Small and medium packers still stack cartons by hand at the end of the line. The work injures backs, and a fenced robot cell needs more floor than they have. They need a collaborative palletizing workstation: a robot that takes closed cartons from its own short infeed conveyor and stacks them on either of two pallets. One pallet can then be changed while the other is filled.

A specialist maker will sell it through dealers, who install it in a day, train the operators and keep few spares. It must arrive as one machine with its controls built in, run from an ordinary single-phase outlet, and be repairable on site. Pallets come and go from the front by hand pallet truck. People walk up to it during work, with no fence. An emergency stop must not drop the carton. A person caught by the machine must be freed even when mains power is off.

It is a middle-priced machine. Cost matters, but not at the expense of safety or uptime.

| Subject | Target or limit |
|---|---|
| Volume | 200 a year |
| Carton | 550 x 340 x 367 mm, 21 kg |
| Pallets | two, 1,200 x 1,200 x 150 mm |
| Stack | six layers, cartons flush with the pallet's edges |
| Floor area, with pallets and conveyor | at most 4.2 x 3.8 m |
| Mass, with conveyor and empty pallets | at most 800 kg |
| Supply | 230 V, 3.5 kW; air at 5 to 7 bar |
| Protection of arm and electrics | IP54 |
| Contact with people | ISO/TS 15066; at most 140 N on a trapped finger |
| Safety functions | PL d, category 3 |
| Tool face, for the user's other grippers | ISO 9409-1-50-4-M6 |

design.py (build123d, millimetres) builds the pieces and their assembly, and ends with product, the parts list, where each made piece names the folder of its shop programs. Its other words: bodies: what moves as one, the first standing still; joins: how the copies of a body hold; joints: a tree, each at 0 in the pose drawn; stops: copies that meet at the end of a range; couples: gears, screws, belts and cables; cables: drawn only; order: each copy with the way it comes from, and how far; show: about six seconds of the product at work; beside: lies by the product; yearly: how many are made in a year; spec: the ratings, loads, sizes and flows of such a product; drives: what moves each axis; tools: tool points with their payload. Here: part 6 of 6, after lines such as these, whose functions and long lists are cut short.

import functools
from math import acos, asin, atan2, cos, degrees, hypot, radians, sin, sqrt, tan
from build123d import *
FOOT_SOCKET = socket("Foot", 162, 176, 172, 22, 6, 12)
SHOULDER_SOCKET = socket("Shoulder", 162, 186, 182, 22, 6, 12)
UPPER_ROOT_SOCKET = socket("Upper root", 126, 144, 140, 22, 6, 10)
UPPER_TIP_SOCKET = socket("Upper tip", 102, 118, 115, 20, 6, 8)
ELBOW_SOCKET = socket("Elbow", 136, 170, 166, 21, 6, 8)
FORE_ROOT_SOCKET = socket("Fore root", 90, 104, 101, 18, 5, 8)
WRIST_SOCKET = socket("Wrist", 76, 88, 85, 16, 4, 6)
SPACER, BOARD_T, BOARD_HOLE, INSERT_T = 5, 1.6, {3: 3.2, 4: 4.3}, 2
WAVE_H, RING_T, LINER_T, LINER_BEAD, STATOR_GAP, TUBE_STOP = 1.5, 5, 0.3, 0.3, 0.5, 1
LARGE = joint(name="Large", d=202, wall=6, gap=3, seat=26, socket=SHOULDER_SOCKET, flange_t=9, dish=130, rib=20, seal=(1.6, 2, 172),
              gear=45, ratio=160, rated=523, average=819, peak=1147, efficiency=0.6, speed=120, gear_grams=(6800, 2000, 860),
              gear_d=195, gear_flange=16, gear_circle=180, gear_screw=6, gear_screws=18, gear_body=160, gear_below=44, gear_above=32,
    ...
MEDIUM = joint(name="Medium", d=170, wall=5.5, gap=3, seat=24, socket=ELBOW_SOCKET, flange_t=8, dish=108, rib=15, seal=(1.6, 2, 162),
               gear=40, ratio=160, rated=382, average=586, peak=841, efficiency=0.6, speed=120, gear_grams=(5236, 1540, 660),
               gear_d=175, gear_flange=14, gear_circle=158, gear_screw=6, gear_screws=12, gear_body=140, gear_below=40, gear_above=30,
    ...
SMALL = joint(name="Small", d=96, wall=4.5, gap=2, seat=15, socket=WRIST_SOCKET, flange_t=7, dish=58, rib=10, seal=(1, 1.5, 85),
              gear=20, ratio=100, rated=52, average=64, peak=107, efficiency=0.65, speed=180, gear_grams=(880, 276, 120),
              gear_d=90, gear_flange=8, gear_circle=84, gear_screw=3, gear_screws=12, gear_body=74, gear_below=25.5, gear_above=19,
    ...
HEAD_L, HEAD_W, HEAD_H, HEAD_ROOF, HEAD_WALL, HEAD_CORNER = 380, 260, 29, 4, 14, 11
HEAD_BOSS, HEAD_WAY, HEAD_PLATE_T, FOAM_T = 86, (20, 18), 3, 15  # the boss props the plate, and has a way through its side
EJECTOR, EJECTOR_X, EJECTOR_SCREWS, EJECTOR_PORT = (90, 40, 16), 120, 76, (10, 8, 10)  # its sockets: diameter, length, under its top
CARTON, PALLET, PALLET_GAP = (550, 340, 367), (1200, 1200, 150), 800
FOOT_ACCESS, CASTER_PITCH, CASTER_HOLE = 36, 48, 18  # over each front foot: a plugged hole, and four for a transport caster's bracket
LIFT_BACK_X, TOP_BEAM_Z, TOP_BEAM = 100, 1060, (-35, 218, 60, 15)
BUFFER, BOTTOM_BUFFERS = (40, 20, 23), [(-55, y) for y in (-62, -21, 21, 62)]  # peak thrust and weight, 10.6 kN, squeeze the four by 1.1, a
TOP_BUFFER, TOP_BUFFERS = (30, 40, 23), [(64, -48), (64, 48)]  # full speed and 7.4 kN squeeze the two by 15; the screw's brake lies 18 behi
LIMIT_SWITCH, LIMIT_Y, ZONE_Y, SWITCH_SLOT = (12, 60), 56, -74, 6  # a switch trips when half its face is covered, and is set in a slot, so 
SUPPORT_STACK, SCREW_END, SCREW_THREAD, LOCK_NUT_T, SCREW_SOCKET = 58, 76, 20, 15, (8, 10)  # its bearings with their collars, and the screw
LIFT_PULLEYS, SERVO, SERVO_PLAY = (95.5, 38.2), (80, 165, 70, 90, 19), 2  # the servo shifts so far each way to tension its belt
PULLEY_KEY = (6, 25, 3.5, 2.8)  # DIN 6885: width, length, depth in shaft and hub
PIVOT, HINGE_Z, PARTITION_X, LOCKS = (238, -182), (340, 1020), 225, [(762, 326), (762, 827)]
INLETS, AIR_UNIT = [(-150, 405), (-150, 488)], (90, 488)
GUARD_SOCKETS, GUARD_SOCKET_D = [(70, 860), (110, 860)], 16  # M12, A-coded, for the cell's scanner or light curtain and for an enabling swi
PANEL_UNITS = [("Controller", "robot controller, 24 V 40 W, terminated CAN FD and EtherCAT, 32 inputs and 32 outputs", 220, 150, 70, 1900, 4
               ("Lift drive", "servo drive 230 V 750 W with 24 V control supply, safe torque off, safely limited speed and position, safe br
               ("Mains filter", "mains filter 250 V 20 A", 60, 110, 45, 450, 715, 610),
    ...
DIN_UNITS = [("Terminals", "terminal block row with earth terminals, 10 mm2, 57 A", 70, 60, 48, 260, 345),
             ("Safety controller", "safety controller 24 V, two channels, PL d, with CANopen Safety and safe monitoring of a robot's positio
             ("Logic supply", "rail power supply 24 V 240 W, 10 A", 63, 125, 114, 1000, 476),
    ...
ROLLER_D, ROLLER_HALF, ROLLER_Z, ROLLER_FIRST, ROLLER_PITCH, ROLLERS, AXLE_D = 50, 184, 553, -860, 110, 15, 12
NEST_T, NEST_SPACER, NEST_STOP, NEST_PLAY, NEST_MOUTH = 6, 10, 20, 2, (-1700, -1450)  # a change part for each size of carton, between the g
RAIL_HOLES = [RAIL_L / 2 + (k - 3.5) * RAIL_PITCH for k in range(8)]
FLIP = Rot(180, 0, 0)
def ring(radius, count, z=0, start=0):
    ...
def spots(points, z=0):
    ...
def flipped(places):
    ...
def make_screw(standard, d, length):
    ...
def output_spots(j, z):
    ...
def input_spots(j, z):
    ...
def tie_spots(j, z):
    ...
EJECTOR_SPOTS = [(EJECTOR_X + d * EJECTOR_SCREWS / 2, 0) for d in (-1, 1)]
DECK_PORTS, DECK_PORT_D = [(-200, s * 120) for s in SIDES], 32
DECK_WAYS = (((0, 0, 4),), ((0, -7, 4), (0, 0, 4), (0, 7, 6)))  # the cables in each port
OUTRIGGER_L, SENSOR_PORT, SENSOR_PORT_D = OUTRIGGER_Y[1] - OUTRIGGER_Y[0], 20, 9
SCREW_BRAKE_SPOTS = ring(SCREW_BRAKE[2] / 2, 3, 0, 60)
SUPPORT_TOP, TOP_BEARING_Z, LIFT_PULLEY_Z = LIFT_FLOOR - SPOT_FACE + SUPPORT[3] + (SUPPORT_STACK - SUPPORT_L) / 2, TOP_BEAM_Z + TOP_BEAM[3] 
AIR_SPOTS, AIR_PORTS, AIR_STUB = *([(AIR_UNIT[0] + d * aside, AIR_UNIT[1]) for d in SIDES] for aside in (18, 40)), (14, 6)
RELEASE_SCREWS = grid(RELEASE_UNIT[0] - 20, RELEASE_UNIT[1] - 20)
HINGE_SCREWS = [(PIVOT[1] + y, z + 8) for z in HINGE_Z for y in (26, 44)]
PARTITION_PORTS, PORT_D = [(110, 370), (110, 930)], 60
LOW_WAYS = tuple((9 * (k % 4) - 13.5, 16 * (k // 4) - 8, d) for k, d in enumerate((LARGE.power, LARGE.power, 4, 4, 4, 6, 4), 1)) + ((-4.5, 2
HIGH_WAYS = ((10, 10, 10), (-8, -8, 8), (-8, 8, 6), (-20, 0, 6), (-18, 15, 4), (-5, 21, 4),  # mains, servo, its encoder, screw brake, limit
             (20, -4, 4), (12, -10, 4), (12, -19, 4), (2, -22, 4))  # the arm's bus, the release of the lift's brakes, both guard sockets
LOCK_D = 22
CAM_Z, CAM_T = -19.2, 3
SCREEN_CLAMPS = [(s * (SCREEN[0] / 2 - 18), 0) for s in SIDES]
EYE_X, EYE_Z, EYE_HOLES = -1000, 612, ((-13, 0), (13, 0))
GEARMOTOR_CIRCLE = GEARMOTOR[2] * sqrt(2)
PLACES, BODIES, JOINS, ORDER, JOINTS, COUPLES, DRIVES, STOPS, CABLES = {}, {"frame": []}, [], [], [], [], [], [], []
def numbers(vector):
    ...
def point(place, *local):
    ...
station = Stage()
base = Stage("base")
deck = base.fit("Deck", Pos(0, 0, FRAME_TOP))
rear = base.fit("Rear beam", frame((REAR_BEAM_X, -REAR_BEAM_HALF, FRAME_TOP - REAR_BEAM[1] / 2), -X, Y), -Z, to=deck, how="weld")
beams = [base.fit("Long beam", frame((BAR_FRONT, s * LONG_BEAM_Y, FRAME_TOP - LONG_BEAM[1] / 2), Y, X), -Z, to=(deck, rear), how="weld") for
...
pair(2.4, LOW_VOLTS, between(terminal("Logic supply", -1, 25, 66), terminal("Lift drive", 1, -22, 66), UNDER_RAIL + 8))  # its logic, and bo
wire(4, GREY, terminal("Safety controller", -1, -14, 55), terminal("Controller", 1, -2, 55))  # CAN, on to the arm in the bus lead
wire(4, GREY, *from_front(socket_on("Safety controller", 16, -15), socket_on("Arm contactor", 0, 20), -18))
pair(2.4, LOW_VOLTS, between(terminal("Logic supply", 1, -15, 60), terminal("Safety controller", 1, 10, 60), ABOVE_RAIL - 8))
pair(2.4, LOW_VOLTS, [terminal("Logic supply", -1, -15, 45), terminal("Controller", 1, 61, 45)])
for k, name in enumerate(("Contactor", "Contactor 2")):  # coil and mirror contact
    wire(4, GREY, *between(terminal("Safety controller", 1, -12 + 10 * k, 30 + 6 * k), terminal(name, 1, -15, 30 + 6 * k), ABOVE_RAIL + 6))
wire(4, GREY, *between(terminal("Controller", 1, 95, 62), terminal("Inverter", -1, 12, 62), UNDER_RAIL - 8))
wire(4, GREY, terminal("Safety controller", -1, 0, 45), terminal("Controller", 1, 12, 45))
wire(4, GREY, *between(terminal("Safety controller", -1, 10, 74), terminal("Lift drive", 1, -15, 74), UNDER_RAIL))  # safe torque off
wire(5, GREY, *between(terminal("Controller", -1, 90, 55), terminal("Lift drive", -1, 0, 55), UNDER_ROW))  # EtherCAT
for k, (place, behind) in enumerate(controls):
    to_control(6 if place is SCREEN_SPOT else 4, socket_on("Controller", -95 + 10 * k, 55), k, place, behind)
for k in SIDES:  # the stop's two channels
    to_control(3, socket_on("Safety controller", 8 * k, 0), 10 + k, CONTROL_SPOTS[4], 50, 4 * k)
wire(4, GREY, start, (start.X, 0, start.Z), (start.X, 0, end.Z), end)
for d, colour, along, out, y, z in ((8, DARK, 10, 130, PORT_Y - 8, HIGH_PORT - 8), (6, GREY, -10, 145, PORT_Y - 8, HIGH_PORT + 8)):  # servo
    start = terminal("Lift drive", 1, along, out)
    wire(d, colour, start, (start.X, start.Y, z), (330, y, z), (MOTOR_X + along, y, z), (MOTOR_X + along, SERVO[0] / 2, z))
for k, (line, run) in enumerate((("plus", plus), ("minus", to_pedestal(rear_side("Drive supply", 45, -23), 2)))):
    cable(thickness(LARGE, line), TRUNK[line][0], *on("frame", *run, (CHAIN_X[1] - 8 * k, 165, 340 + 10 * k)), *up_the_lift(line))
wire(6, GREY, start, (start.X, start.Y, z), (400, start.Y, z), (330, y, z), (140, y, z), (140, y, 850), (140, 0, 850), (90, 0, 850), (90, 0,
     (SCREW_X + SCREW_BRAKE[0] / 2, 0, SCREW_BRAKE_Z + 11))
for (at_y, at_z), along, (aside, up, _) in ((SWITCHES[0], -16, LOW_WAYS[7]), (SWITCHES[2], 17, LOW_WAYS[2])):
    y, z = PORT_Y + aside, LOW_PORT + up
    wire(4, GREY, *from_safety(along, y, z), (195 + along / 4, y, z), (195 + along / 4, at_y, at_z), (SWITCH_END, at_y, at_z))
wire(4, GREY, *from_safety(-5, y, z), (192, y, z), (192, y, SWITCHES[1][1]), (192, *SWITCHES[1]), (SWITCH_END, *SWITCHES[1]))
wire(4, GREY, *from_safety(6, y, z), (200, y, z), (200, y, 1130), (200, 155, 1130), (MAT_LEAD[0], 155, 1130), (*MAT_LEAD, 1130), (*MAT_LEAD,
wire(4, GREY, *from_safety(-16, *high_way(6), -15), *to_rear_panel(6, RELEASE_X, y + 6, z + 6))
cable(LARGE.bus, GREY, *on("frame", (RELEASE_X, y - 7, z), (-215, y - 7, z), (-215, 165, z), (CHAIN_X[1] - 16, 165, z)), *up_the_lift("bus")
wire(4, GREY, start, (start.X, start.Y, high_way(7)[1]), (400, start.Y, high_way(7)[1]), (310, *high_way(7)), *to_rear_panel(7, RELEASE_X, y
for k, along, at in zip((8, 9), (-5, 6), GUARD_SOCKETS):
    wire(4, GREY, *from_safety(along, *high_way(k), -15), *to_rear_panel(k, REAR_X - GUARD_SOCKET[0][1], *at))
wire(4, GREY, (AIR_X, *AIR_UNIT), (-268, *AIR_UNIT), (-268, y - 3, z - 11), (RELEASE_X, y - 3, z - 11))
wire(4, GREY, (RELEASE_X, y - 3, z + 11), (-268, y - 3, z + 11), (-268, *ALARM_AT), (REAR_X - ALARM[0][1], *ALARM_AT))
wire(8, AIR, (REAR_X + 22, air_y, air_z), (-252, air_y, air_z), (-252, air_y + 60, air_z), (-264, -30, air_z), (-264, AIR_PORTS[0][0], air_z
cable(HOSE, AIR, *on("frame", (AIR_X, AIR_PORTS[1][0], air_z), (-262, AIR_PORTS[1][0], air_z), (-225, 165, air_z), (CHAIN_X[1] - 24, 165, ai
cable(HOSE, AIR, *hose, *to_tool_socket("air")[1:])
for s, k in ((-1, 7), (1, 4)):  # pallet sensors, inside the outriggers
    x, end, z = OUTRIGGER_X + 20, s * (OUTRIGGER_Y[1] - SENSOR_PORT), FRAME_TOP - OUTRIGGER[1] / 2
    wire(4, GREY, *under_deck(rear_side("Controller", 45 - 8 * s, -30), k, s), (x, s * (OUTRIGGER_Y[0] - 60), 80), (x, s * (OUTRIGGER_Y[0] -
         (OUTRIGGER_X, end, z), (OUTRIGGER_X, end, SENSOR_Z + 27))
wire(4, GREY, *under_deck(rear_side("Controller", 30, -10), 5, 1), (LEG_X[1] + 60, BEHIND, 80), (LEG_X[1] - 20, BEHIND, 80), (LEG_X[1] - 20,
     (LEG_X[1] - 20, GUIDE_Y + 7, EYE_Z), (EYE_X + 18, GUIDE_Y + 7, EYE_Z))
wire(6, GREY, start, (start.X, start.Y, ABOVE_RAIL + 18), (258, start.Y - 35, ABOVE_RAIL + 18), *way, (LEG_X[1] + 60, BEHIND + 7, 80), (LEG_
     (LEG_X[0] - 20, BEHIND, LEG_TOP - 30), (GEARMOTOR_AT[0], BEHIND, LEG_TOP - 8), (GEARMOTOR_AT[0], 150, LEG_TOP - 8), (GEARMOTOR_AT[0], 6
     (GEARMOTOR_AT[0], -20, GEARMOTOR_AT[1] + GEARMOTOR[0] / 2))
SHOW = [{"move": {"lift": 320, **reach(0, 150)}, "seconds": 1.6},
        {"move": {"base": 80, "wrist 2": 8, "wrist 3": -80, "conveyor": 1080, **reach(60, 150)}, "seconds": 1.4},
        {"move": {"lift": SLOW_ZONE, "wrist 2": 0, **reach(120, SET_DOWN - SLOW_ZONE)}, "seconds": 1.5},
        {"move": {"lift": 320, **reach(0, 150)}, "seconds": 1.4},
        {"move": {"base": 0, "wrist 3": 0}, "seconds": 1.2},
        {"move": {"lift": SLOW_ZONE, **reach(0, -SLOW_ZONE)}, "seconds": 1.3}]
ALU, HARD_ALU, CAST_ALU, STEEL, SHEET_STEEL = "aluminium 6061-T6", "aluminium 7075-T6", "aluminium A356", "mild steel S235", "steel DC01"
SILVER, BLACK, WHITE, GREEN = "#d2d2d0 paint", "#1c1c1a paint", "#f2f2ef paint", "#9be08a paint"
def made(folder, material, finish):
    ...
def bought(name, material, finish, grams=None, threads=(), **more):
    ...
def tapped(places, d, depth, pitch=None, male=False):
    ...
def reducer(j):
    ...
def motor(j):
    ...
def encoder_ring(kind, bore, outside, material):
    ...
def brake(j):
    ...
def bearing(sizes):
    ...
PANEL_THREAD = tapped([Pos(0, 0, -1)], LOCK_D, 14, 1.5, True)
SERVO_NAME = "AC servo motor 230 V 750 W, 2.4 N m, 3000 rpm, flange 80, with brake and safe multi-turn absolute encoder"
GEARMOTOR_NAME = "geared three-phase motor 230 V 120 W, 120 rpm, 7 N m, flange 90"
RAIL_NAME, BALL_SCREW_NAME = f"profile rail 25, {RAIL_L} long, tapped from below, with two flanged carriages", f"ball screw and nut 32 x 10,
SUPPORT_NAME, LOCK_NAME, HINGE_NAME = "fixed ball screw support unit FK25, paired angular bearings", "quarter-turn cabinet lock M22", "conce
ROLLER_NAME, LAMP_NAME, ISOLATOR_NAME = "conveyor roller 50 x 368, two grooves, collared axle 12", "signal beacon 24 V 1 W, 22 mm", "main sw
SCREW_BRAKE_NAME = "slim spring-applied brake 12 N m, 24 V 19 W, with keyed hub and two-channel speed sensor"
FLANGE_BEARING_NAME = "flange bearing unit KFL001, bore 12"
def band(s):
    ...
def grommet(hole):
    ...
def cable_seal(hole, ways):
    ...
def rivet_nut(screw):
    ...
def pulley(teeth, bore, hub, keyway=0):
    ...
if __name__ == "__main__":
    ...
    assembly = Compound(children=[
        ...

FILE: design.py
        *[place * make_screw("ISO10642", 3, 8) for place in PLACES["Sunk screw M3x8"]],  # Sunk screw M3x8
        *[place * make_screw("ISO10642", 4, 10) for place in PLACES["Sunk screw M4x10"]],  # Sunk screw M4x10
        *[place * make_screw("ISO10642", 4, 12) for place in PLACES["Sunk screw M4x12"]],  # Sunk screw M4x12
        *[place * make_screw("ISO10642", 5, 12) for place in PLACES["Sunk screw M5x12"]],  # Sunk screw M5x12
        *[place * make_screw("ISO10642", 5, 16) for place in PLACES["Sunk screw M5x16"]],  # Sunk screw M5x16
        *[place * make_screw("ISO10642", 6, 16) for place in PLACES["Sunk screw M6x16"]],  # Sunk screw M6x16
        *[place * make_screw("ISO10642", 6, 20) for place in PLACES["Sunk screw M6x20"]],  # Sunk screw M6x20
        *[place * make_screw("ISO10642", 6, 25) for place in PLACES["Sunk screw M6x25"]],  # Sunk screw M6x25
        *[place * make_screw("ISO10642", 10, 30) for place in PLACES["Sunk screw M10x30"]],  # Sunk screw M10x30
        *[place * make_screw("ISO4026", 3, 5) for place in PLACES["Set screw M3x5"]],  # Set screw M3x5
        *[place * make_screw("ISO4026", 4, 5) for place in PLACES["Set screw M4x5"]],  # Set screw M4x5
        *[place * make_screw("ISO4026", 4, 8) for place in PLACES["Set screw M4x8"]],  # Set screw M4x8
        *[place * make_screw("ISO4762", 2.5, 6) for place in PLACES["Cap screw M2.5x6"]],  # Cap screw M2.5x6
        *[place * make_screw("ISO4762", 2.5, 10) for place in PLACES["Cap screw M2.5x10"]],  # Cap screw M2.5x10
        *[place * make_screw("ISO4762", 3, 16) for place in PLACES["Cap screw M3x16"]],  # Cap screw M3x16
        *[place * make_screw("ISO4762", 3, 20) for place in PLACES["Cap screw M3x20"]],  # Cap screw M3x20
        *[place * make_screw("ISO4762", 3, 30) for place in PLACES["Cap screw M3x30"]],  # Cap screw M3x30
        *[place * make_screw("ISO4762", 3, 50) for place in PLACES["Cap screw M3x50"]],  # Cap screw M3x50
        *[place * make_screw("ISO4762", 4, 8) for place in PLACES["Cap screw M4x8"]],  # Cap screw M4x8
        *[place * make_screw("ISO4762", 4, 10) for place in PLACES["Cap screw M4x10"]],  # Cap screw M4x10
        *[place * make_screw("ISO4762", 4, 16) for place in PLACES["Cap screw M4x16"]],  # Cap screw M4x16
        *[place * make_screw("ISO4762", 4, 20) for place in PLACES["Cap screw M4x20"]],  # Cap screw M4x20
        *[place * make_screw("ISO4762", 4, 25) for place in PLACES["Cap screw M4x25"]],  # Cap screw M4x25
        *[place * make_screw("ISO4762", 4, 40) for place in PLACES["Cap screw M4x40"]],  # Cap screw M4x40
        *[place * make_screw("ISO4762", 4, 45) for place in PLACES["Cap screw M4x45"]],  # Cap screw M4x45
        *[place * make_screw("ISO4762", 4, 60) for place in PLACES["Cap screw M4x60"]],  # Cap screw M4x60
        *[place * make_screw("ISO4762", 5, 10) for place in PLACES["Cap screw M5x10"]],  # Cap screw M5x10
        *[place * make_screw("ISO4762", 5, 12) for place in PLACES["Cap screw M5x12"]],  # Cap screw M5x12
        *[place * make_screw("ISO4762", 5, 25) for place in PLACES["Cap screw M5x25"]],  # Cap screw M5x25
        *[place * make_screw("ISO4762", 5, 30) for place in PLACES["Cap screw M5x30"]],  # Cap screw M5x30
        *[place * make_screw("ISO4762", 5, 65) for place in PLACES["Cap screw M5x65"]],  # Cap screw M5x65
        *[place * make_screw("ISO4762", 5, 70) for place in PLACES["Cap screw M5x70"]],  # Cap screw M5x70
        *[place * make_screw("ISO4762", 6, 10) for place in PLACES["Cap screw M6x10"]],  # Cap screw M6x10
        *[place * make_screw("ISO4762", 6, 16) for place in PLACES["Cap screw M6x16"]],  # Cap screw M6x16
        *[place * make_screw("ISO4762", 6, 20) for place in PLACES["Cap screw M6x20"]],  # Cap screw M6x20
        *[place * make_screw("ISO4762", 6, 25) for place in PLACES["Cap screw M6x25"]],  # Cap screw M6x25
        *[place * make_screw("ISO4762", 6, 30) for place in PLACES["Cap screw M6x30"]],  # Cap screw M6x30
        *[place * make_screw("ISO4762", 8, 25) for place in PLACES["Cap screw M8x25"]],  # Cap screw M8x25
        *[place * make_screw("ISO4762", 8, 30) for place in PLACES["Cap screw M8x30"]],  # Cap screw M8x30
        *[place * make_screw("ISO4762", 10, 30) for place in PLACES["Cap screw M10x30"]],  # Cap screw M10x30
        *[place * make_screw("ISO7380", 4, 6) for place in PLACES["Button screw M4x6"]],  # Button screw M4x6
        *[place * make_screw("ISO7380", 4, 8) for place in PLACES["Button screw M4x8"]],  # Button screw M4x8
        *[place * make_screw("ISO7380", 5, 8) for place in PLACES["Button screw M5x8"]],  # Button screw M5x8
        *[place * make_screw("ISO7380", 5, 10) for place in PLACES["Button screw M5x10"]],  # Button screw M5x10
        *[place * make_screw("ISO7380", 5, 16) for place in PLACES["Button screw M5x16"]],  # Button screw M5x16
        *[place * make_screw("ISO7380", 5, 30) for place in PLACES["Button screw M5x30"]],  # Button screw M5x30
        *[place * make_screw("ISO7380", 6, 12) for place in PLACES["Button screw M6x12"]],  # Button screw M6x12
    ])

product = {
    "name": "Collaborative palletizing station",
    "yearly": 200,
    "pieces": {
        "Base housing": made("base_housing", CAST_ALU, SILVER),
        "Shoulder housing": made("shoulder_housing", CAST_ALU, SILVER),
        "Elbow end": made("elbow_end", CAST_ALU, SILVER),
        "Elbow housing": made("elbow_housing", CAST_ALU, SILVER),
        "Wrist housing": made("wrist_housing", CAST_ALU, SILVER),
        "Large cap": made("large_cap", ALU, SILVER),
        "Medium cap": made("medium_cap", ALU, SILVER),
        "Small cap": made("small_cap", ALU, SILVER),
        "Large cap insert": made("large_cap_insert", "acrylic", "#5ccb4a plastic"),
        "Medium cap insert": made("medium_cap_insert", "acrylic", "#5ccb4a plastic"),
        "Small cap insert": made("small_cap_insert", "acrylic", "#5ccb4a plastic"),
        "Large cap seal": {"bought": f"ORING {LARGE.lip_d - LARGE.cord / 2:g}x{LARGE.cord}"},
        "Medium cap seal": {"bought": f"ORING {MEDIUM.lip_d - MEDIUM.cord / 2:g}x{MEDIUM.cord}"},
        "Small cap seal": {"bought": f"ORING {SMALL.lip_d - SMALL.cord / 2:g}x{SMALL.cord}"},
        "Large reducer housing": bought(reducer(LARGE), "alloy steel", "grey steel", LARGE.gear_grams[0], tapped(tie_spots(LARGE, LARGE.gear_rear), LARGE.tie, 14)),
        "Medium reducer housing": bought(reducer(MEDIUM), "alloy steel", "nickel", MEDIUM.gear_grams[0], tapped(tie_spots(MEDIUM, MEDIUM.gear_rear), MEDIUM.tie, 14)),
        "Small reducer housing": bought(reducer(SMALL), "alloy steel", "grey steel", SMALL.gear_grams[0], tapped(tie_spots(SMALL, SMALL.gear_rear), SMALL.tie, 14)),
        "Large reducer output": bought(reducer(LARGE), "bearing steel", "bright steel", LARGE.gear_grams[1], tapped(flipped(output_spots(LARGE, LARGE.out_face)), LARGE.out_screw, 2.5 * LARGE.out_screw)),
        "Medium reducer output": bought(reducer(MEDIUM), "bearing steel", "bright steel", MEDIUM.gear_grams[1], tapped(flipped(output_spots(MEDIUM, MEDIUM.out_face)), MEDIUM.out_screw, 2.5 * MEDIUM.out_screw)),
        "Small reducer output": bought(reducer(SMALL), "bearing steel", "bright steel", SMALL.gear_grams[1], tapped(flipped(output_spots(SMALL, SMALL.out_face)), SMALL.out_screw, 2.5 * SMALL.out_screw)),
        "Large reducer input": bought(reducer(LARGE), "alloy steel", "bright steel", LARGE.gear_grams[2], tapped(input_spots(LARGE, LARGE.input_end), LARGE.input_screw, 9)),
        "Medium reducer input": bought(reducer(MEDIUM), "alloy steel", "bright steel", MEDIUM.gear_grams[2], tapped(input_spots(MEDIUM, MEDIUM.input_end), MEDIUM.input_screw, 9)),
        "Small reducer input": bought(reducer(SMALL), "alloy steel", "bright steel", SMALL.gear_grams[2], tapped(input_spots(SMALL, SMALL.input_end), SMALL.input_screw, 9)),
        "Large stator": bought(motor(LARGE), "laminated silicon steel", "steel", LARGE.motor_grams[0]),
        "Medium stator": bought(motor(MEDIUM), "laminated silicon steel", "steel", MEDIUM.motor_grams[0]),
        "Small stator": bought(motor(SMALL), "laminated silicon steel", "steel", SMALL.motor_grams[0]),
        "Large winding": bought(motor(LARGE), "copper, potted", "copper", LARGE.motor_grams[1]),
        "Medium winding": bought(motor(MEDIUM), "copper, potted", "copper", MEDIUM.motor_grams[1]),

        "Small winding": bought(motor(SMALL), "copper, potted", "copper", SMALL.motor_grams[1]),
        "Large rotor": bought(motor(LARGE), "steel ring with neodymium magnets", "nickel", LARGE.motor_grams[2]),
        "Medium rotor": bought(motor(MEDIUM), "steel ring with neodymium magnets", "nickel", MEDIUM.motor_grams[2]),
        "Small rotor": bought(motor(SMALL), "steel ring with neodymium magnets", "nickel", SMALL.motor_grams[2]),
        "Large rotor shaft": made("large_rotor_shaft", "steel C45", "blackened steel"),
        "Medium rotor shaft": made("medium_rotor_shaft", "steel C45", "blackened steel"),
        "Small rotor shaft": made("small_rotor_shaft", "steel C45", "blackened steel"),
        "Large motor casing": made("large_motor_casing", ALU, "aluminium"),
        "Medium motor casing": made("medium_motor_casing", ALU, "aluminium"),
        "Small motor casing": made("small_motor_casing", ALU, "aluminium"),
        "Large brake plate": made("large_brake_plate", ALU, "aluminium"),
        "Medium brake plate": made("medium_brake_plate", ALU, "aluminium"),
        "Small brake plate": made("small_brake_plate", ALU, "aluminium"),
        "Large rotor bearing inner": bought(bearing(LARGE.bearing), "bearing steel", "bright steel"),
        "Medium rotor bearing inner": bought(bearing(MEDIUM.bearing), "bearing steel", "bright steel"),
        "Small rotor bearing inner": bought(bearing(SMALL.bearing), "bearing steel", "bright steel"),
        "Large rotor bearing outer": bought(bearing(LARGE.bearing), "bearing steel", "bright steel"),
        "Medium rotor bearing outer": bought(bearing(MEDIUM.bearing), "bearing steel", "bright steel"),
        "Small rotor bearing outer": bought(bearing(SMALL.bearing), "bearing steel", "bright steel"),
        "Large wave washer": bought(f"wave spring washer for a bearing of {LARGE.bearing[1]}, free height 3, working height {WAVE_H}", "spring steel", "blackened steel"),
        "Medium wave washer": bought(f"wave spring washer for a bearing of {MEDIUM.bearing[1]}, free height 3, working height {WAVE_H}", "spring steel", "blackened steel"),
        "Small wave washer": bought(f"wave spring washer for a bearing of {SMALL.bearing[1]}, free height 3, working height {WAVE_H}", "spring steel", "blackened steel"),
        "Large brake": bought(brake(LARGE), "steel", "blackened steel", LARGE.brake_grams[0]),
        "Medium brake": bought(brake(MEDIUM), "steel", "blackened steel", MEDIUM.brake_grams[0]),
        "Small brake": bought(brake(SMALL), "steel", "blackened steel", SMALL.brake_grams[0]),
        "Large brake hub": bought(brake(LARGE), "steel", "bright steel", LARGE.brake_grams[1]),
        "Medium brake hub": bought(brake(MEDIUM), "steel", "bright steel", MEDIUM.brake_grams[1]),
        "Small brake hub": bought(brake(SMALL), "steel", "bright steel", SMALL.brake_grams[1]),
        "Large brake key": bought("parallel key DIN6885 A {0} x {0} x {1}".format(*LARGE.key), "steel C45", "bright steel"),
        "Medium brake key": bought("parallel key DIN6885 A {0} x {0} x {1}".format(*MEDIUM.key), "steel C45", "bright steel"),
        "Small brake key": bought("parallel key DIN6885 A {0} x {0} x {1}".format(*SMALL.key), "steel C45", "bright steel"),
        "Large motor ring": encoder_ring("incremental", LARGE.tail_d, LARGE.ring_d + 12, "aluminium"),
        "Medium motor ring": encoder_ring("incremental", MEDIUM.tail_d, MEDIUM.ring_d + 12, "aluminium"),
        "Small motor ring": encoder_ring("incremental", SMALL.tail_d, SMALL.ring_d + 12, "aluminium"),
        "Large output ring": encoder_ring("absolute 19 bit", LARGE.tube_bearing[0], LARGE.ring_d, "steel"),
        "Medium output ring": encoder_ring("absolute 19 bit", MEDIUM.tube_bearing[0], MEDIUM.ring_d, "steel"),
        "Small output ring": encoder_ring("absolute 19 bit", SMALL.tube_bearing[0], SMALL.ring_d, "steel"),
        "Large reader": bought(f"dual encoder reader {LARGE.ring_d + 28} with non-volatile turn counter, 3.3 V", "FR4", "#1d5c9a plastic"),
        "Medium reader": bought(f"dual encoder reader {MEDIUM.ring_d + 28} with non-volatile turn counter, 3.3 V", "FR4", "#1d5c9a plastic"),
        "Small reader": bought(f"dual encoder reader {SMALL.ring_d + 28} with non-volatile turn counter, 3.3 V", "FR4", "#1d5c9a plastic"),
        "Large pillar": bought(f"hexagon standoff, male and female, M{LARGE.pillar} x {LARGE.bracket_z - LARGE.brake_z:g}", "brass", "nickel", threads=tapped([Pos(0, 0, 0)], LARGE.pillar, 6, male=True) + tapped([Pos(0, 0, LARGE.bracket_z - LARGE.brake_z)], LARGE.pillar, 12)),
        "Medium pillar": bought(f"hexagon standoff, male and female, M{MEDIUM.pillar} x {MEDIUM.bracket_z - MEDIUM.brake_z:g}", "brass", "nickel", threads=tapped([Pos(0, 0, 0)], MEDIUM.pillar, 6, male=True) + tapped([Pos(0, 0, MEDIUM.bracket_z - MEDIUM.brake_z)], MEDIUM.pillar, 12)),
        "Small pillar": bought(f"hexagon standoff, male and female, M{SMALL.pillar} x {SMALL.bracket_z - SMALL.brake_z:g}", "brass", "nickel", threads=tapped([Pos(0, 0, 0)], SMALL.pillar, 6, male=True) + tapped([Pos(0, 0, SMALL.bracket_z - SMALL.brake_z)], SMALL.pillar, 12)),
        "Large encoder bracket": made("large_encoder_bracket", ALU, "aluminium"),
        "Medium encoder bracket": made("medium_encoder_bracket", ALU, "aluminium"),
        "Small encoder bracket": made("small_encoder_bracket", ALU, "aluminium"),
        "Large tube bearing inner": bought(bearing(LARGE.tube_bearing), "bearing steel", "bright steel"),
        "Medium tube bearing inner": bought(bearing(MEDIUM.tube_bearing), "bearing steel", "bright steel"),
        "Small tube bearing inner": bought(bearing(SMALL.tube_bearing), "bearing steel", "bright steel"),
        "Large tube bearing outer": bought(bearing(LARGE.tube_bearing), "bearing steel", "bright steel"),
        "Medium tube bearing outer": bought(bearing(MEDIUM.tube_bearing), "bearing steel", "bright steel"),
        "Small tube bearing outer": bought(bearing(SMALL.tube_bearing), "bearing steel", "bright steel"),
        "Large spacer": bought(f"spacer sleeve M{LARGE.pillar} x {SPACER}", "aluminium", "aluminium"),
        "Medium spacer": bought(f"spacer sleeve M{MEDIUM.pillar} x {SPACER}", "aluminium", "aluminium"),
        "Small spacer": bought(f"spacer sleeve M{SMALL.pillar} x {SPACER}", "aluminium", "aluminium"),
        "Large drive board": made("large_drive_board", "FR4", "green"),
        "Medium drive board": made("medium_drive_board", "FR4", "green"),
        "Small drive board": made("small_drive_board", "FR4", "green"),
        "Large heat pad": bought(f"soft thermal gap pad, self-adhesive on one side, 6 W/m K, 6 thick, for a board of {LARGE.board_d}", "silicone rubber", "#8a9bb0 plastic"),
        "Medium heat pad": bought(f"soft thermal gap pad, self-adhesive on one side, 6 W/m K, 6 thick, for a board of {MEDIUM.board_d}", "silicone rubber", "#8a9bb0 plastic"),
        "Small heat pad": bought(f"soft thermal gap pad, self-adhesive on one side, 6 W/m K, 6 thick, for a board of {SMALL.board_d}", "silicone rubber", "#8a9bb0 plastic"),
        "Large output flange": made("large_output_flange", HARD_ALU, "aluminium"),
        "Medium output flange": made("medium_output_flange", HARD_ALU, "aluminium"),
        "Small output flange": made("small_output_flange", HARD_ALU, "aluminium"),
        "Large cable tube": made("large_cable_tube", ALU, "aluminium"),
        "Medium cable tube": made("medium_cable_tube", ALU, "aluminium"),
        "Small cable tube": made("small_cable_tube", ALU, "aluminium"),
        "Large tube liner": bought(f"thin-walled PTFE sleeve {LARGE.tube_bore} with a flared end", "PTFE", "#dcdcda plastic"),
        "Medium tube liner": bought(f"thin-walled PTFE sleeve {MEDIUM.tube_bore} with a flared end", "PTFE", "#dcdcda plastic"),
        "Small tube liner": bought(f"thin-walled PTFE sleeve {SMALL.tube_bore} with a flared end", "PTFE", "#dcdcda plastic"),
        "Large dowel": {"bought": f"ISO2338 {LARGE.dowel}x{2 * LARGE.dowel}"},
        "Medium dowel": {"bought": f"ISO2338 {MEDIUM.dowel}x{2 * MEDIUM.dowel}"},
        "Small dowel": {"bought": f"ISO2338 {SMALL.dowel}x{2 * SMALL.dowel}"},
        "Large nose ring": made("large_nose_ring", ALU, "aluminium"),
        "Medium nose ring": made("medium_nose_ring", ALU, "aluminium"),
        "Small nose ring": made("small_nose_ring", ALU, "aluminium"),
        "Large wear ring": bought("flat PTFE wear ring 162 x 200", "PTFE", "#dcdcda plastic"),
        "Medium wear ring": bought("flat PTFE wear ring 136 x 168", "PTFE", "#dcdcda plastic"),
        "Small wear ring": bought("flat PTFE wear ring 76 x 94", "PTFE", "#dcdcda plastic"),
        "Large gap seal": bought(f"flat closed-cell foam sealing ring {LARGE.socket.spigot} x {LARGE.seal[2]} x {LARGE.seal[1]}", "foam", "#d2d2d0 plastic"),
        "Medium gap seal": bought(f"flat closed-cell foam sealing ring {MEDIUM.socket.spigot} x {MEDIUM.seal[2]} x {MEDIUM.seal[1]}", "foam", "#d2d2d0 plastic"),
        "Small gap seal": bought(f"flat closed-cell foam sealing ring {SMALL.socket.spigot} x {SMALL.seal[2]} x {SMALL.seal[1]}", "foam", "#d2d2d0 plastic"),
        "Foot band": band(FOOT_SOCKET),
        "Shoulder band": band(SHOULDER_SOCKET),
        "Upper root band": band(UPPER_ROOT_SOCKET),
        "Upper tip band": band(UPPER_TIP_SOCKET),
        "Elbow band": band(ELBOW_SOCKET),
        "Fore root band": band(FORE_ROOT_SOCKET),
        "Wrist band": band(WRIST_SOCKET),
        "Upper root fitting": made("upper_root_fitting", ALU, SILVER),
        "Upper tip fitting": made("upper_tip_fitting", ALU, SILVER),
        "Fore root fitting": made("fore_root_fitting", ALU, SILVER),
        "Fore tip fitting": made("fore_tip_fitting", ALU, SILVER),
        "Upper tube": made("upper_tube", ALU, BLACK),
        "Fore tube": made("fore_tube", ALU, BLACK),
        "Link pin": {"bought": "ISO2338 6x20"},
        "Foot": made("foot", ALU, BLACK),
        "Base connector": bought("angled hybrid bulkhead connector with both plugs: 2 x 80 A, 8 signal contacts, 6 mm air, IP65", "aluminium", "black paint", 320),
        "Foot dowel": {"bought": "ISO2338 8x20"},
        "Tool flange": made("tool_flange", HARD_ALU, "aluminium"),
        "Tool dowel": {"bought": "ISO2338 6x12"},
        "Tool socket": bought("keyed blind-mate hybrid panel socket 20: 4 signal contacts, valved 6 mm air port with swivel, IP65", "aluminium", "black paint", 18),
        "Tool plug": bought("keyed blind-mate hybrid panel plug 18: 4 signal contacts, 6 mm air port, IP65", "aluminium", "black paint", 14),
        "Stem head": made("stem_head", "structural steel S355", BLACK),
        "Stem foot": made("stem_foot", "structural steel S355", BLACK),
        "Stem seal": bought("sealing insert 14 for two leads", "rubber NBR", "black rubber"),
        "Stem O-ring": {"bought": "ORING 35x2"},
        "Head seal": bought("endless round sealing cord 2 x 1170", "rubber NBR", "black rubber"),
        "Head body": made("head_body", ALU, BLACK),
        "Head plate": made("head_plate", "aluminium 5052-H32", BLACK),
        "Head foam": made("head_foam", "foam", "black foam"),
        "Ejector": bought("multi-stage vacuum ejector, 100 l/min of air, 250 l/min of suction, with flange gasket, latching suction valve, blow-off valve and vacuum switch, CANopen, 24 V 2 W", "PA6", "dark grey plastic", 180, tapped(spots([(x - EJECTOR_X, y) for x, y in EJECTOR_SPOTS]), 4, 10)),
        "Deck": made("deck", STEEL, BLACK),
        "Rear beam": made("rear_beam", STEEL, BLACK),
        "Long beam": made("long_beam", STEEL, BLACK),
        "Cross beam": made("cross_beam", STEEL, BLACK),
        "Front plate": made("front_plate", STEEL, BLACK),
        "Beam cap": made("beam_cap", STEEL, BLACK),
        "Foot lug": made("foot_lug", STEEL, BLACK),
        "Base foot": bought("levelling foot M16 x 100, base 70, with a hexagon socket in its top", "steel", "zinc steel", 420, tapped([Pos(0, 0, 120)], 16, 98, male=True)),
        "Outrigger": made("outrigger", STEEL, WHITE),
        "Outrigger grommet": grommet(SENSOR_PORT_D),
        "Near deck grommet": cable_seal(DECK_PORT_D, DECK_WAYS[0]),
        "Far deck grommet": cable_seal(DECK_PORT_D, DECK_WAYS[1]),
        "Deck plug": bought(f"push-in blanking grommet for a {FOOT_ACCESS} mm hole", "rubber EPDM", "black rubber"),
        "Cover pin": bought("spring pin ISO8752 6 x 12", "spring steel", "blackened steel"),
        "Stop strip": made("stop_strip", "acetal (POM)", "#2e2e2c plastic"),
        "Floor bracket": made("floor_bracket", STEEL, WHITE),
        "Pallet sensor": bought("photoelectric pallet sensor with angled lens and background suppression, 0.5 m, 24 V 1 W", "PBT", "#b9b9b4 plastic", 160),
        "Tie bar": made("tie_bar", STEEL, WHITE),
        "Deck frame bar": made("deck_frame_bar", STEEL, WHITE),
        "Deck frame end": made("deck_frame_end", STEEL, WHITE),
        "Lift foot": made("lift_foot", STEEL, BLACK),
        "Upright": made("upright", STEEL, BLACK),
        "Lift back": made("lift_back", STEEL, BLACK),
        "Top beam": made("top_beam", STEEL, "blackened steel"),
        "Beam dowel": {"bought": "ISO2338 6x20"},
        "Carriage side": made("carriage_side", STEEL, BLACK),
        "Carriage back": made("carriage_back", STEEL, BLACK),
        "Nut plate": made("nut_plate", STEEL, BLACK),
        "Buffer pad": made("buffer_pad", STEEL, BLACK),
        "Platform": made("platform", STEEL, BLACK),
        "Hood": made("hood", SHEET_STEEL, BLACK),
        "Rail shim": made("rail_shim", "stainless steel 304", "stainless steel"),
        "Chain post": made("chain_post", STEEL, BLACK),
        "Cable duct": made("cable_duct", STEEL, BLACK),
        "Duct seal": bought("sealing insert 26 x 56 for four leads", "rubber EPDM", "black rubber"),
        "Duct bracket": made("duct_bracket", STEEL, BLACK),
        "Drag chain end": bought("drag chain 21 x 38 inside, bend radius 48, with end brackets and tie combs", "PA6", "black plastic", 210),
        "Lift rail": bought(RAIL_NAME, "bearing steel", "bright steel", 3050, tapped([Pos(0, 0, z) * Rot(90, 0, 0) for z in RAIL_HOLES], 6, 14)),
        "Rail block": bought(RAIL_NAME, "bearing steel", "steel", 590),
        "Ball screw": bought(BALL_SCREW_NAME, "steel", "bright steel", 5200, tapped([Pos(0, 0, SUPPORT_TOP - SCREW_END + SCREW_THREAD)], 25, SCREW_THREAD, 1.5, True)),
        "Ball nut": bought(BALL_SCREW_NAME, "steel", "steel", 1000),
        "Screw brake": bought(SCREW_BRAKE_NAME, "steel", "blackened steel", 950, tapped([Pos(0, 0, TOP_BEAM_Z) * p for p in SCREW_BRAKE_SPOTS], 4, 14)),
        "Screw brake hub": bought(SCREW_BRAKE_NAME, "steel", "bright steel", 130),
        "Screw key": bought("parallel key DIN6885 A 8 x 7 x 18", "steel C45", "bright steel"),
        "Screw support": bought(SUPPORT_NAME, "steel", "blackened steel", 1400),
        "Screw support ring": bought(SUPPORT_NAME, "bearing steel", "bright steel", 230),
        "Screw lock nut": bought("lock nut M25x1.5", "steel", "blackened steel", 75, tapped([Pos(0, 0, LOCK_NUT_T)], 25, LOCK_NUT_T, 1.5)),
        "Top bearing inner": bought("deep groove ball bearing 6004-2RS", "bearing steel", "bright steel", 25),
        "Top bearing outer": bought("deep groove ball bearing 6004-2RS", "bearing steel", "bright steel", 44),
        "Buffer": bought("polyurethane buffer 40 x 20, 90 Shore A, 2500 N/mm, with stud M8 x 23", "TPU", "black rubber", 55, tapped([Pos(0, 0, 0)], 8, BUFFER[2], male=True)),
        "Top buffer": bought("polyurethane buffer 30 x 40, 90 Shore A, 620 N/mm, with stud M8 x 23", "TPU", "black rubber", 55, tapped([Pos(0, 0, 0)], 8, TOP_BUFFER[2], male=True)),
        "Limit switch": bought("inductive safety limit switch M12x1, 4 mm range, two outputs, PL d, 24 V 0.3 W", "brass", "nickel", 30, tapped([Pos(0, 0, LIMIT_SWITCH[1])], *LIMIT_SWITCH, 1, True)),
        "Switch nut": bought("sensor nut M12x1", "brass", "nickel", 4, tapped([Pos(0, 0, 4)], LIMIT_SWITCH[0], 4, 1)),
        "Lift servo": bought(SERVO_NAME, "aluminium", "black paint", 3400, tapped(ring(SERVO[3] / 2, 4, 0, 45), 5, 14)),
        "Lift servo shaft": bought(SERVO_NAME, "steel", "bright steel"),
        "Screw pulley": pulley(60, SERVO[4], 40, PULLEY_KEY[3]),
        "Servo pulley": pulley(24, SERVO[4], 34, PULLEY_KEY[3]),
        "Pulley key": bought("parallel key DIN6885 A 6 x 6 x 25", "steel C45", "bright steel"),
        "Servo washer": bought("thick washer DIN7349 M5", "steel", "zinc steel"),
        "Lift belt": bought("timing belt HTD 520-5M-15", "rubber", "black rubber", 30),
        "Column cover": made("column_cover", SHEET_STEEL, WHITE),
        "Rear cover": made("rear_cover", SHEET_STEEL, WHITE),
        "Rear panel": made("rear_panel", SHEET_STEEL, WHITE),
        "Top cover": made("top_cover", SHEET_STEEL, WHITE),
        "Safety mat": bought("self-adhesive pressure-sensitive safety mat, cut to shape, dead border 8, two channels, 24 V", "TPU", "#f2f2ef plastic", 240),
        "Door side": made("door_side", SHEET_STEEL, WHITE),
        "Blind side": made("blind_side", SHEET_STEEL, WHITE),
        "Desk": made("desk", SHEET_STEEL, WHITE),
        "Cabinet front": made("cabinet_front", SHEET_STEEL, WHITE),
        "Partition": made("partition", SHEET_STEEL, WHITE),
        "Mounting plate": made("mounting_plate", SHEET_STEEL, WHITE),
        "Hatch": made("hatch", SHEET_STEEL, WHITE),
        "Hinge pocket": made("hinge_pocket", SHEET_STEEL, WHITE),
        "Door spacer": made("door_spacer", SHEET_STEEL, WHITE),
        "Door stop": made("door_stop", SHEET_STEEL, WHITE),
        "Door gasket": bought("self-adhesive soft foam gasket 9 x 4.1, with one rib", "foam", "black foam"),
        "Door": made("door", SHEET_STEEL, WHITE),
        "Door frame": made("door_frame", SHEET_STEEL, WHITE),
        "Hinge door leaf": bought(HINGE_NAME, "mild steel", "steel", 40),
        "Hinge frame leaf": bought(HINGE_NAME, "mild steel", "steel", 70, tapped([Pos(PARTITION_X - PIVOT[0], y - PIVOT[1], 8) * Rot(0, -90, 0) for y, _ in HINGE_SCREWS[:2]], 5, 9)),
        "Lock body": bought(LOCK_NAME, "zinc", "black paint", 35, PANEL_THREAD),
        "Lock barrel": bought(LOCK_NAME, "zinc", "chrome", 20, tapped([Pos(0, 0, CAM_Z + 0.2) * FLIP], 5, 12)),
        "Lock cam": bought("cranked cam for quarter-turn lock", "steel", "zinc steel", 18),
        "Panel nut": bought("panel nut M22x1.5", "brass", "nickel", 9, tapped([Pos(0, 0, 5)], LOCK_D, 5, 1.5)),
        "Push button": bought("push button switch M22 with 28 mm ring, lit, 24 V 5 A", "stainless steel", "stainless steel", 40, PANEL_THREAD),
        "USB port": bought("USB panel socket 22 mm with cap", "PA6", "black plastic", 20, PANEL_THREAD),
        "Emergency stop": bought("emergency stop mushroom switch M22, two NC contacts, 24 V 3 A", "PA6", "#c8161d plastic", 60, PANEL_THREAD),
        "Lamp base": bought(LAMP_NAME, "PC", "black plastic", 45, PANEL_THREAD),
        "Lamp dome": bought(LAMP_NAME, "PC", "#f4f4f2 plastic", 15),
        "Isolator": bought(ISOLATOR_NAME, "PA6", "#e8c21a plastic", 160, PANEL_THREAD),
        "Isolator knob": bought(ISOLATOR_NAME, "PA6", "#d0161b plastic", 30),
        "Screen": bought("touch panel 12 inch, 24 V 20 W", "aluminium and glass", "#222222 plastic", 1600, tapped(flipped(spots(SCREEN_CLAMPS, -45)), 4, 10)),
        "Screen clamp": bought("panel clamp for touch panel", "steel", "zinc steel", 90),
        "Filter fan": bought("filter fan 150 x 150, 24 V 5 W, 60 m3/h, IP54", "ABS", "#8c8e8c plastic", 450),
        "Exhaust filter": bought("exhaust filter 150 x 150, IP54", "ABS", "#8c8e8c plastic", 150),
        "Mounting rail": bought("mounting rail EN 60715 35 x 7.5", "steel", "zinc steel", 150),
        "Low port grommet": cable_seal(PORT_D, LOW_WAYS),
        "High port grommet": cable_seal(PORT_D, HIGH_WAYS),
        "Earth lug": bought("earth ring lug M4 with toothed lock washer", "copper", "tin"),
        "Earth screw": {"bought": "ISO4762 M4x8"},
        "Mains inlet": bought("cable gland M20 with bend guard", "PA6", "#a9aba8 plastic", 30, tapped([Pos(0, 0, -1)], 20, 20, 1.5, True)),
        "Air inlet": bought("bulkhead air coupling M20, G3/8", "brass", "nickel", 150, tapped([Pos(0, 0, -1)], 20, 20, 1.5, True)),
        "Inlet nut": bought("lock nut M20x1.5", "brass", "nickel", 7, tapped([Pos(0, 0, 5)], 20, 5, 1.5)),
        "Air unit": bought("air preparation unit G3/8: shut-off valve, filter, regulator, gauge, pressure switch set to 4.5 bar", "aluminium", "#c9ccd0 paint", 650, tapped(flipped(spots([(y - AIR_UNIT[0], 0) for y, _ in AIR_SPOTS])), 5, 12)),
        "Release unit": bought("robot brake release unit, IP54: battery 24 V 2 Ah with charger, selector for five circuits, hold-to-run key switch with a safety contact, pulsed output 2 A, latching alarm relay",
                               "ABS", "#c9ccd0 plastic", 1100, tapped(flipped(spots(RELEASE_SCREWS)), 5, 12)),
        "Guard socket": bought("circular connector M12 A, 8 pins, panel, front mount, 30 V, 2 A", "brass", "nickel", 21, tapped([Pos(0, 0, 0)], GUARD_SOCKET_D, 15, 1.5, True)),
        "Socket nut": bought("lock nut M16x1.5", "brass", "nickel", 3, tapped([Pos(0, 0, 3)], GUARD_SOCKET_D, 3, 1.5)),
        "Air alarm": bought("panel sounder M22 with flashing ring, 24 V 1 W, 90 dB at 1 m, IP65", "PA6", "#e8c21a plastic", 60, PANEL_THREAD),
        "Near side rail": made("near_side_rail", STEEL, WHITE),
        "Far side rail": made("far_side_rail", STEEL, WHITE),
        "Rail cap": made("rail_cap", STEEL, WHITE),
        "Finger guard": made("finger_guard", STEEL, WHITE),
        "Leg": made("leg", STEEL, WHITE),
        "Leg plate": made("leg_plate", STEEL, WHITE),
        "Long brace": made("long_brace", STEEL, WHITE),
        "Cross brace": made("cross_brace", STEEL, WHITE),
        "Motor plate": made("motor_plate", STEEL, WHITE),
        "Near guide": made("near_guide", SHEET_STEEL, GREEN),
        "Far guide": made("far_guide", SHEET_STEEL, GREEN),
        "Carton nest": made("carton_nest", STEEL, BLACK),
        "Nest spacer": bought(f"spacer sleeve M5 x {NEST_SPACER}", "steel", "zinc steel"),
        "Guard": made("guard", SHEET_STEEL, WHITE),
        "Guard post": made("guard_post", STEEL, WHITE),
        "Conveyor foot": bought("levelling foot M12 x 100, base 76", "steel", "zinc steel", 350, tapped([Pos(0, 0, 130)], 12, 97, male=True)),
        "Roller": bought(ROLLER_NAME, "steel", "black rubber", 800),
        "Roller axle": bought(ROLLER_NAME, "steel", "zinc steel", 350),
        "Drive roller": bought("conveyor drive roller 50 x 368, two grooves, shaft 12", "steel", "black rubber", 1300),
        "Round belt": bought("round belt, polyurethane, 5 x 330, stretched by 7%", "TPU", "#30302e plastic", 8),
        "Flange bearing": bought(FLANGE_BEARING_NAME, "zinc", "zinc", 55),
        "Flange bearing ring": bought(FLANGE_BEARING_NAME, "bearing steel", "bright steel", 20),
        "Gearmotor": bought(GEARMOTOR_NAME, "aluminium", "black paint", 4500, tapped(ring(GEARMOTOR_CIRCLE / 2, 4, 0, 45), 6, 14)),
        "Gearmotor shaft": bought(GEARMOTOR_NAME, "steel", "bright steel"),
        "Conveyor pulley": pulley(24, AXLE_D, 28),
        "Conveyor belt": bought("timing belt HTD 415-5M-15", "rubber", "black rubber", 26),
        "Photo eye": bought("photoelectric sensor 24 V 0.5 W", "PBT", "black plastic", 20, tapped(flipped(spots(EYE_HOLES)), 3, 14)),
        "Clinch nut": {"bought": "CLINCH M4"},
        "Rivet nut M5": rivet_nut(5),
        "Rivet nut M6": rivet_nut(6),
        "Nut M10": {"bought": "ISO4032 M10"},
        "Nut M12": {"bought": "ISO4032 M12"},
        "Nut M16": {"bought": "ISO4032 M16"},
        "Carton": bought("shipping carton 550 x 340 x 367", "card", "#c9a56b paint", 650, prop=True),
        "Pallet": bought("plastic pallet 1200 x 1200 x 150", "HDPE", "#33332f plastic", prop=True),
        "Controller": bought(PANEL_UNITS[0][1], "steel", "#9aa0a6 paint", PANEL_UNITS[0][5]),
        "Lift drive": bought(PANEL_UNITS[1][1], "steel", "#9aa0a6 paint", PANEL_UNITS[1][5]),
        "Mains filter": bought(PANEL_UNITS[2][1], "steel", "#9aa0a6 paint", PANEL_UNITS[2][5]),
        "Drive supply": bought(PANEL_UNITS[3][1], "steel", "#9aa0a6 paint", PANEL_UNITS[3][5]),
        "Brake chopper": bought(PANEL_UNITS[4][1], "steel", "#9aa0a6 paint", PANEL_UNITS[4][5]),
        "Lift resistor": bought(PANEL_UNITS[5][1], "aluminium", "#b8bcc0 plastic", PANEL_UNITS[5][5]),
        "Arm breaker": bought(PANEL_UNITS[6][1], "PA6", "#b8bcc0 plastic", PANEL_UNITS[6][5]),
        "Arm contactor": bought(PANEL_UNITS[7][1], "PA6", "#b8bcc0 plastic", PANEL_UNITS[7][5]),
        "Terminals": bought(DIN_UNITS[0][1], "PA6", "#b8bcc0 plastic", DIN_UNITS[0][5]),
        "Safety controller": bought(DIN_UNITS[1][1], "PA6", "#e8c21a plastic", DIN_UNITS[1][5]),
        "Logic supply": bought(DIN_UNITS[2][1], "PA6", "#b8bcc0 plastic", DIN_UNITS[2][5]),
        "Contactor": bought(DIN_UNITS[3][1], "PA6", "#b8bcc0 plastic", DIN_UNITS[3][5]),
        "Inverter": bought(DIN_UNITS[5][1], "PA6", "#b8bcc0 plastic", DIN_UNITS[5][5]),
        "Breaker": bought(DIN_UNITS[6][1], "PA6", "#b8bcc0 plastic", DIN_UNITS[6][5]),
        "Sunk screw M3x8": {"bought": "ISO10642 M3x8"},
        "Sunk screw M4x10": {"bought": "ISO10642 M4x10"},
        "Sunk screw M4x12": {"bought": "ISO10642 M4x12"},
        "Sunk screw M5x12": {"bought": "ISO10642 M5x12"},
        "Sunk screw M5x16": {"bought": "ISO10642 M5x16"},
        "Sunk screw M6x16": {"bought": "ISO10642 M6x16"},
        "Sunk screw M6x20": {"bought": "ISO10642 M6x20"},
        "Sunk screw M6x25": {"bought": "ISO10642 M6x25"},
        "Sunk screw M10x30": {"bought": "ISO10642 M10x30"},
        "Set screw M3x5": {"bought": "ISO4026 M3x5"},
        "Set screw M4x5": {"bought": "ISO4026 M4x5"},
        "Set screw M4x8": {"bought": "ISO4026 M4x8"},
        "Cap screw M2.5x6": {"bought": "ISO4762 M2.5x6"},
        "Cap screw M2.5x10": {"bought": "ISO4762 M2.5x10"},
        "Cap screw M3x16": {"bought": "ISO4762 M3x16"},
        "Cap screw M3x20": {"bought": "ISO4762 M3x20"},
        "Cap screw M3x30": {"bought": "ISO4762 M3x30"},
        "Cap screw M3x50": {"bought": "ISO4762 M3x50"},
        "Cap screw M4x8": {"bought": "ISO4762 M4x8"},
        "Cap screw M4x10": {"bought": "ISO4762 M4x10"},
        "Cap screw M4x16": {"bought": "ISO4762 M4x16"},
        "Cap screw M4x20": {"bought": "ISO4762 M4x20"},
        "Cap screw M4x25": {"bought": "ISO4762 M4x25"},
        "Cap screw M4x40": {"bought": "ISO4762 M4x40"},
        "Cap screw M4x45": {"bought": "ISO4762 M4x45"},
        "Cap screw M4x60": {"bought": "ISO4762 M4x60"},
        "Cap screw M5x10": {"bought": "ISO4762 M5x10"},
        "Cap screw M5x12": {"bought": "ISO4762 M5x12"},
        "Cap screw M5x25": {"bought": "ISO4762 M5x25"},
        "Cap screw M5x30": {"bought": "ISO4762 M5x30"},
        "Cap screw M5x65": {"bought": "ISO4762 M5x65"},
        "Cap screw M5x70": {"bought": "ISO4762 M5x70"},
        "Cap screw M6x10": {"bought": "ISO4762 M6x10"},
        "Cap screw M6x16": {"bought": "ISO4762 M6x16"},
        "Cap screw M6x20": {"bought": "ISO4762 M6x20"},
        "Cap screw M6x25": {"bought": "ISO4762 M6x25"},
        "Cap screw M6x30": {"bought": "ISO4762 M6x30"},
        "Cap screw M8x25": {"bought": "ISO4762 M8x25"},
        "Cap screw M8x30": {"bought": "ISO4762 M8x30"},
        "Cap screw M10x30": {"bought": "ISO4762 M10x30"},
        "Button screw M4x6": {"bought": "ISO7380 M4x6"},
        "Button screw M4x8": {"bought": "ISO7380 M4x8"},
        "Button screw M5x8": {"bought": "ISO7380 M5x8"},
        "Button screw M5x10": {"bought": "ISO7380 M5x10"},
        "Button screw M5x16": {"bought": "ISO7380 M5x16"},
        "Button screw M5x30": {"bought": "ISO7380 M5x30"},
        "Button screw M6x12": {"bought": "ISO7380 M6x12"},
    },

    "bodies": BODIES,
    "joins": JOINS,
    "joints": JOINTS,
    "couples": COUPLES,
    "stops": STOPS,
    # Rated is the motor's continuous torque through its gearing, within the reducer's average; peak is the reducer's.
    # Shoulder and elbow hold the rated load at full reach within rated: 813 of 819 N m, and 367 of 413. The wrists hold it within rated with the tool upright, as it palletizes; tilted, the controller limits the load's moment to 52 N m.
    "drives": DRIVES,
    "tools": [{"on": foam, "at": numbers(point(CARTON_AT, 0, 0, CARTON[2])), "payload_kg": 21}],
    "beside": pallets,
    # Rails
    #   230 V, 16 A: gland, 3 x 2.5 mm2, terminals, isolator, breaker C16, filter; no mains wire is under 1.5 mm2. The controller shares 3.5 kW between arm, lift and conveyor.
    #   Earth: from the terminals to plate, deck, door, filter, both supplies, lift drive and inverter, and in the motors' cables to lift and conveyor.
    #   230 V switched: through contactors 1 and 2 in series, to the 48 V supply, the lift's drive (with its braking resistor) and the conveyor's inverter.
    #   48 V, 40 A, 62 A for seconds: drive supply, arm breaker C40, arm contactor, with the chopper behind it; 10 mm2 to base connector, base and shoulder,
    #   6 mm2 to the elbow, 2.5 mm2 to the wrists; all ETFE, 150 C. A 20 A fuse on the elbow's board guards the wrists' run alone (12 A), and the elbow is fed ahead of it.
    #   The controller plans moves within the supply's 3 kW, so full torque and full speed don't come together.
    #   24 V, 10 A: logic supply, ahead of the contactors; controller, safety controller, the lift drive's logic and brakes, the release unit's charger,
    #   and through the controller screen, lamps, fan and sensors.
    #   Safe 24 V, 2 A: switched in two channels by the safety controller; in the bus lead to all boards and the ejector.
    #   Release 24 V, 2 A: the release unit's battery, through its key switch and selector; one core each to base, shoulder, elbow and wrists in the bus lead, and a lead to the lift's drive.
    #   Alarm 24 V: the same battery, through the air unit's pressure switch and the release unit's latching relay, which the safety controller sets, by a core of the bus lead,
    #   while the ejector reports a carton. The relay keeps its state without power.
    #   12 V and 3.3 V: made on each drive board from 48 V, by a converter that runs only while the safe 24 V holds up its enable pin.
    #   Air, 6 bar: coupling, air unit, base connector, 6 mm hose through all joints, tool socket and plug, the gripper's own hose, ejector.
    # Loads
    #   Joint motors (52, 26 and 5 A rated, 72, 53 and 10 A peak; 45 V of back EMF at 3200 rpm), brakes (24 V, pulsed from 48 V) and encoders: the board in their own joint,
    #   by three phase leads, a brake lead and an encoder lead. The boards hang in a row on the 48 V pair and the bus lead, which runs on through the tool socket to the ejector.
    #   The CAN bus ends in 120 ohms at the controller and on wrist 3's board, whose switch is closed; the switches of wrists 1 and 2 are open.
    #   Lift servo (13 A peak), its brake and encoder: lift drive, by an 8 mm and a 6 mm cable. Screw brake and its speed sensor: lift drive, by a 6 mm cable.
    #   Conveyor motor (1 A): inverter, by a 6 mm cable. Photo eye, pallet sensors, buttons, lamps, fan: the controller's inputs and outputs, by a 4 mm cable each.
    #   Safety mat, both limit switches, the zone switch, both guard sockets and the release key's contact: the safety controller's inputs, by a 4 mm cable each.
    #   Emergency stop: two channels to the safety controller, which drops all three contactors, the lift's torque and the safe 24 V. Without that no board can
    #   drive a gate or hold a brake open, whatever its software does; the lift's two brakes close too, and the ejector's latching valve keeps the carton.
    # Safe motion (PL d, category 3)
    #   Each board has two processors, each with its own clock and CAN transceiver. Both read the motor's and the output's encoder and the phase currents,
    #   and report to the safety controller, which compares them and stops the station as above if they differ, fall silent, or pass a limit of position, speed or torque.
    #   The tool is held to 250 mm/s unless a scanner or light curtain on the first guard socket reports
    #   its field free; that guard belongs to the site. Teaching needs the enabling switch on the second.
    # Freeing a person, without mains or drive power
    #   The key switch stops the station, and while it is held a relay on the chosen board puts that brake on the battery. The release is pulsed, so a loaded joint sinks by steps.
    #   The lift's two brakes open in the same way, and a hexagon key in the ball screw's top winds it.
    "cables": CABLES,
    "order": ORDER,
    "show": SHOW,
    "spec": {"grams": 710000, "volts": 230, "watts": 3500, "ip": 54,
             "flows": [{"of": "air", "bar": 0.6, "in": numbers(point(HEAD_AT, 0, 0, -HEAD_PLATE_T - 3)), "out": numbers(point(HEAD_AT, EJECTOR_X, 0, HEAD_H - 1)), "bore": 1}]},
}
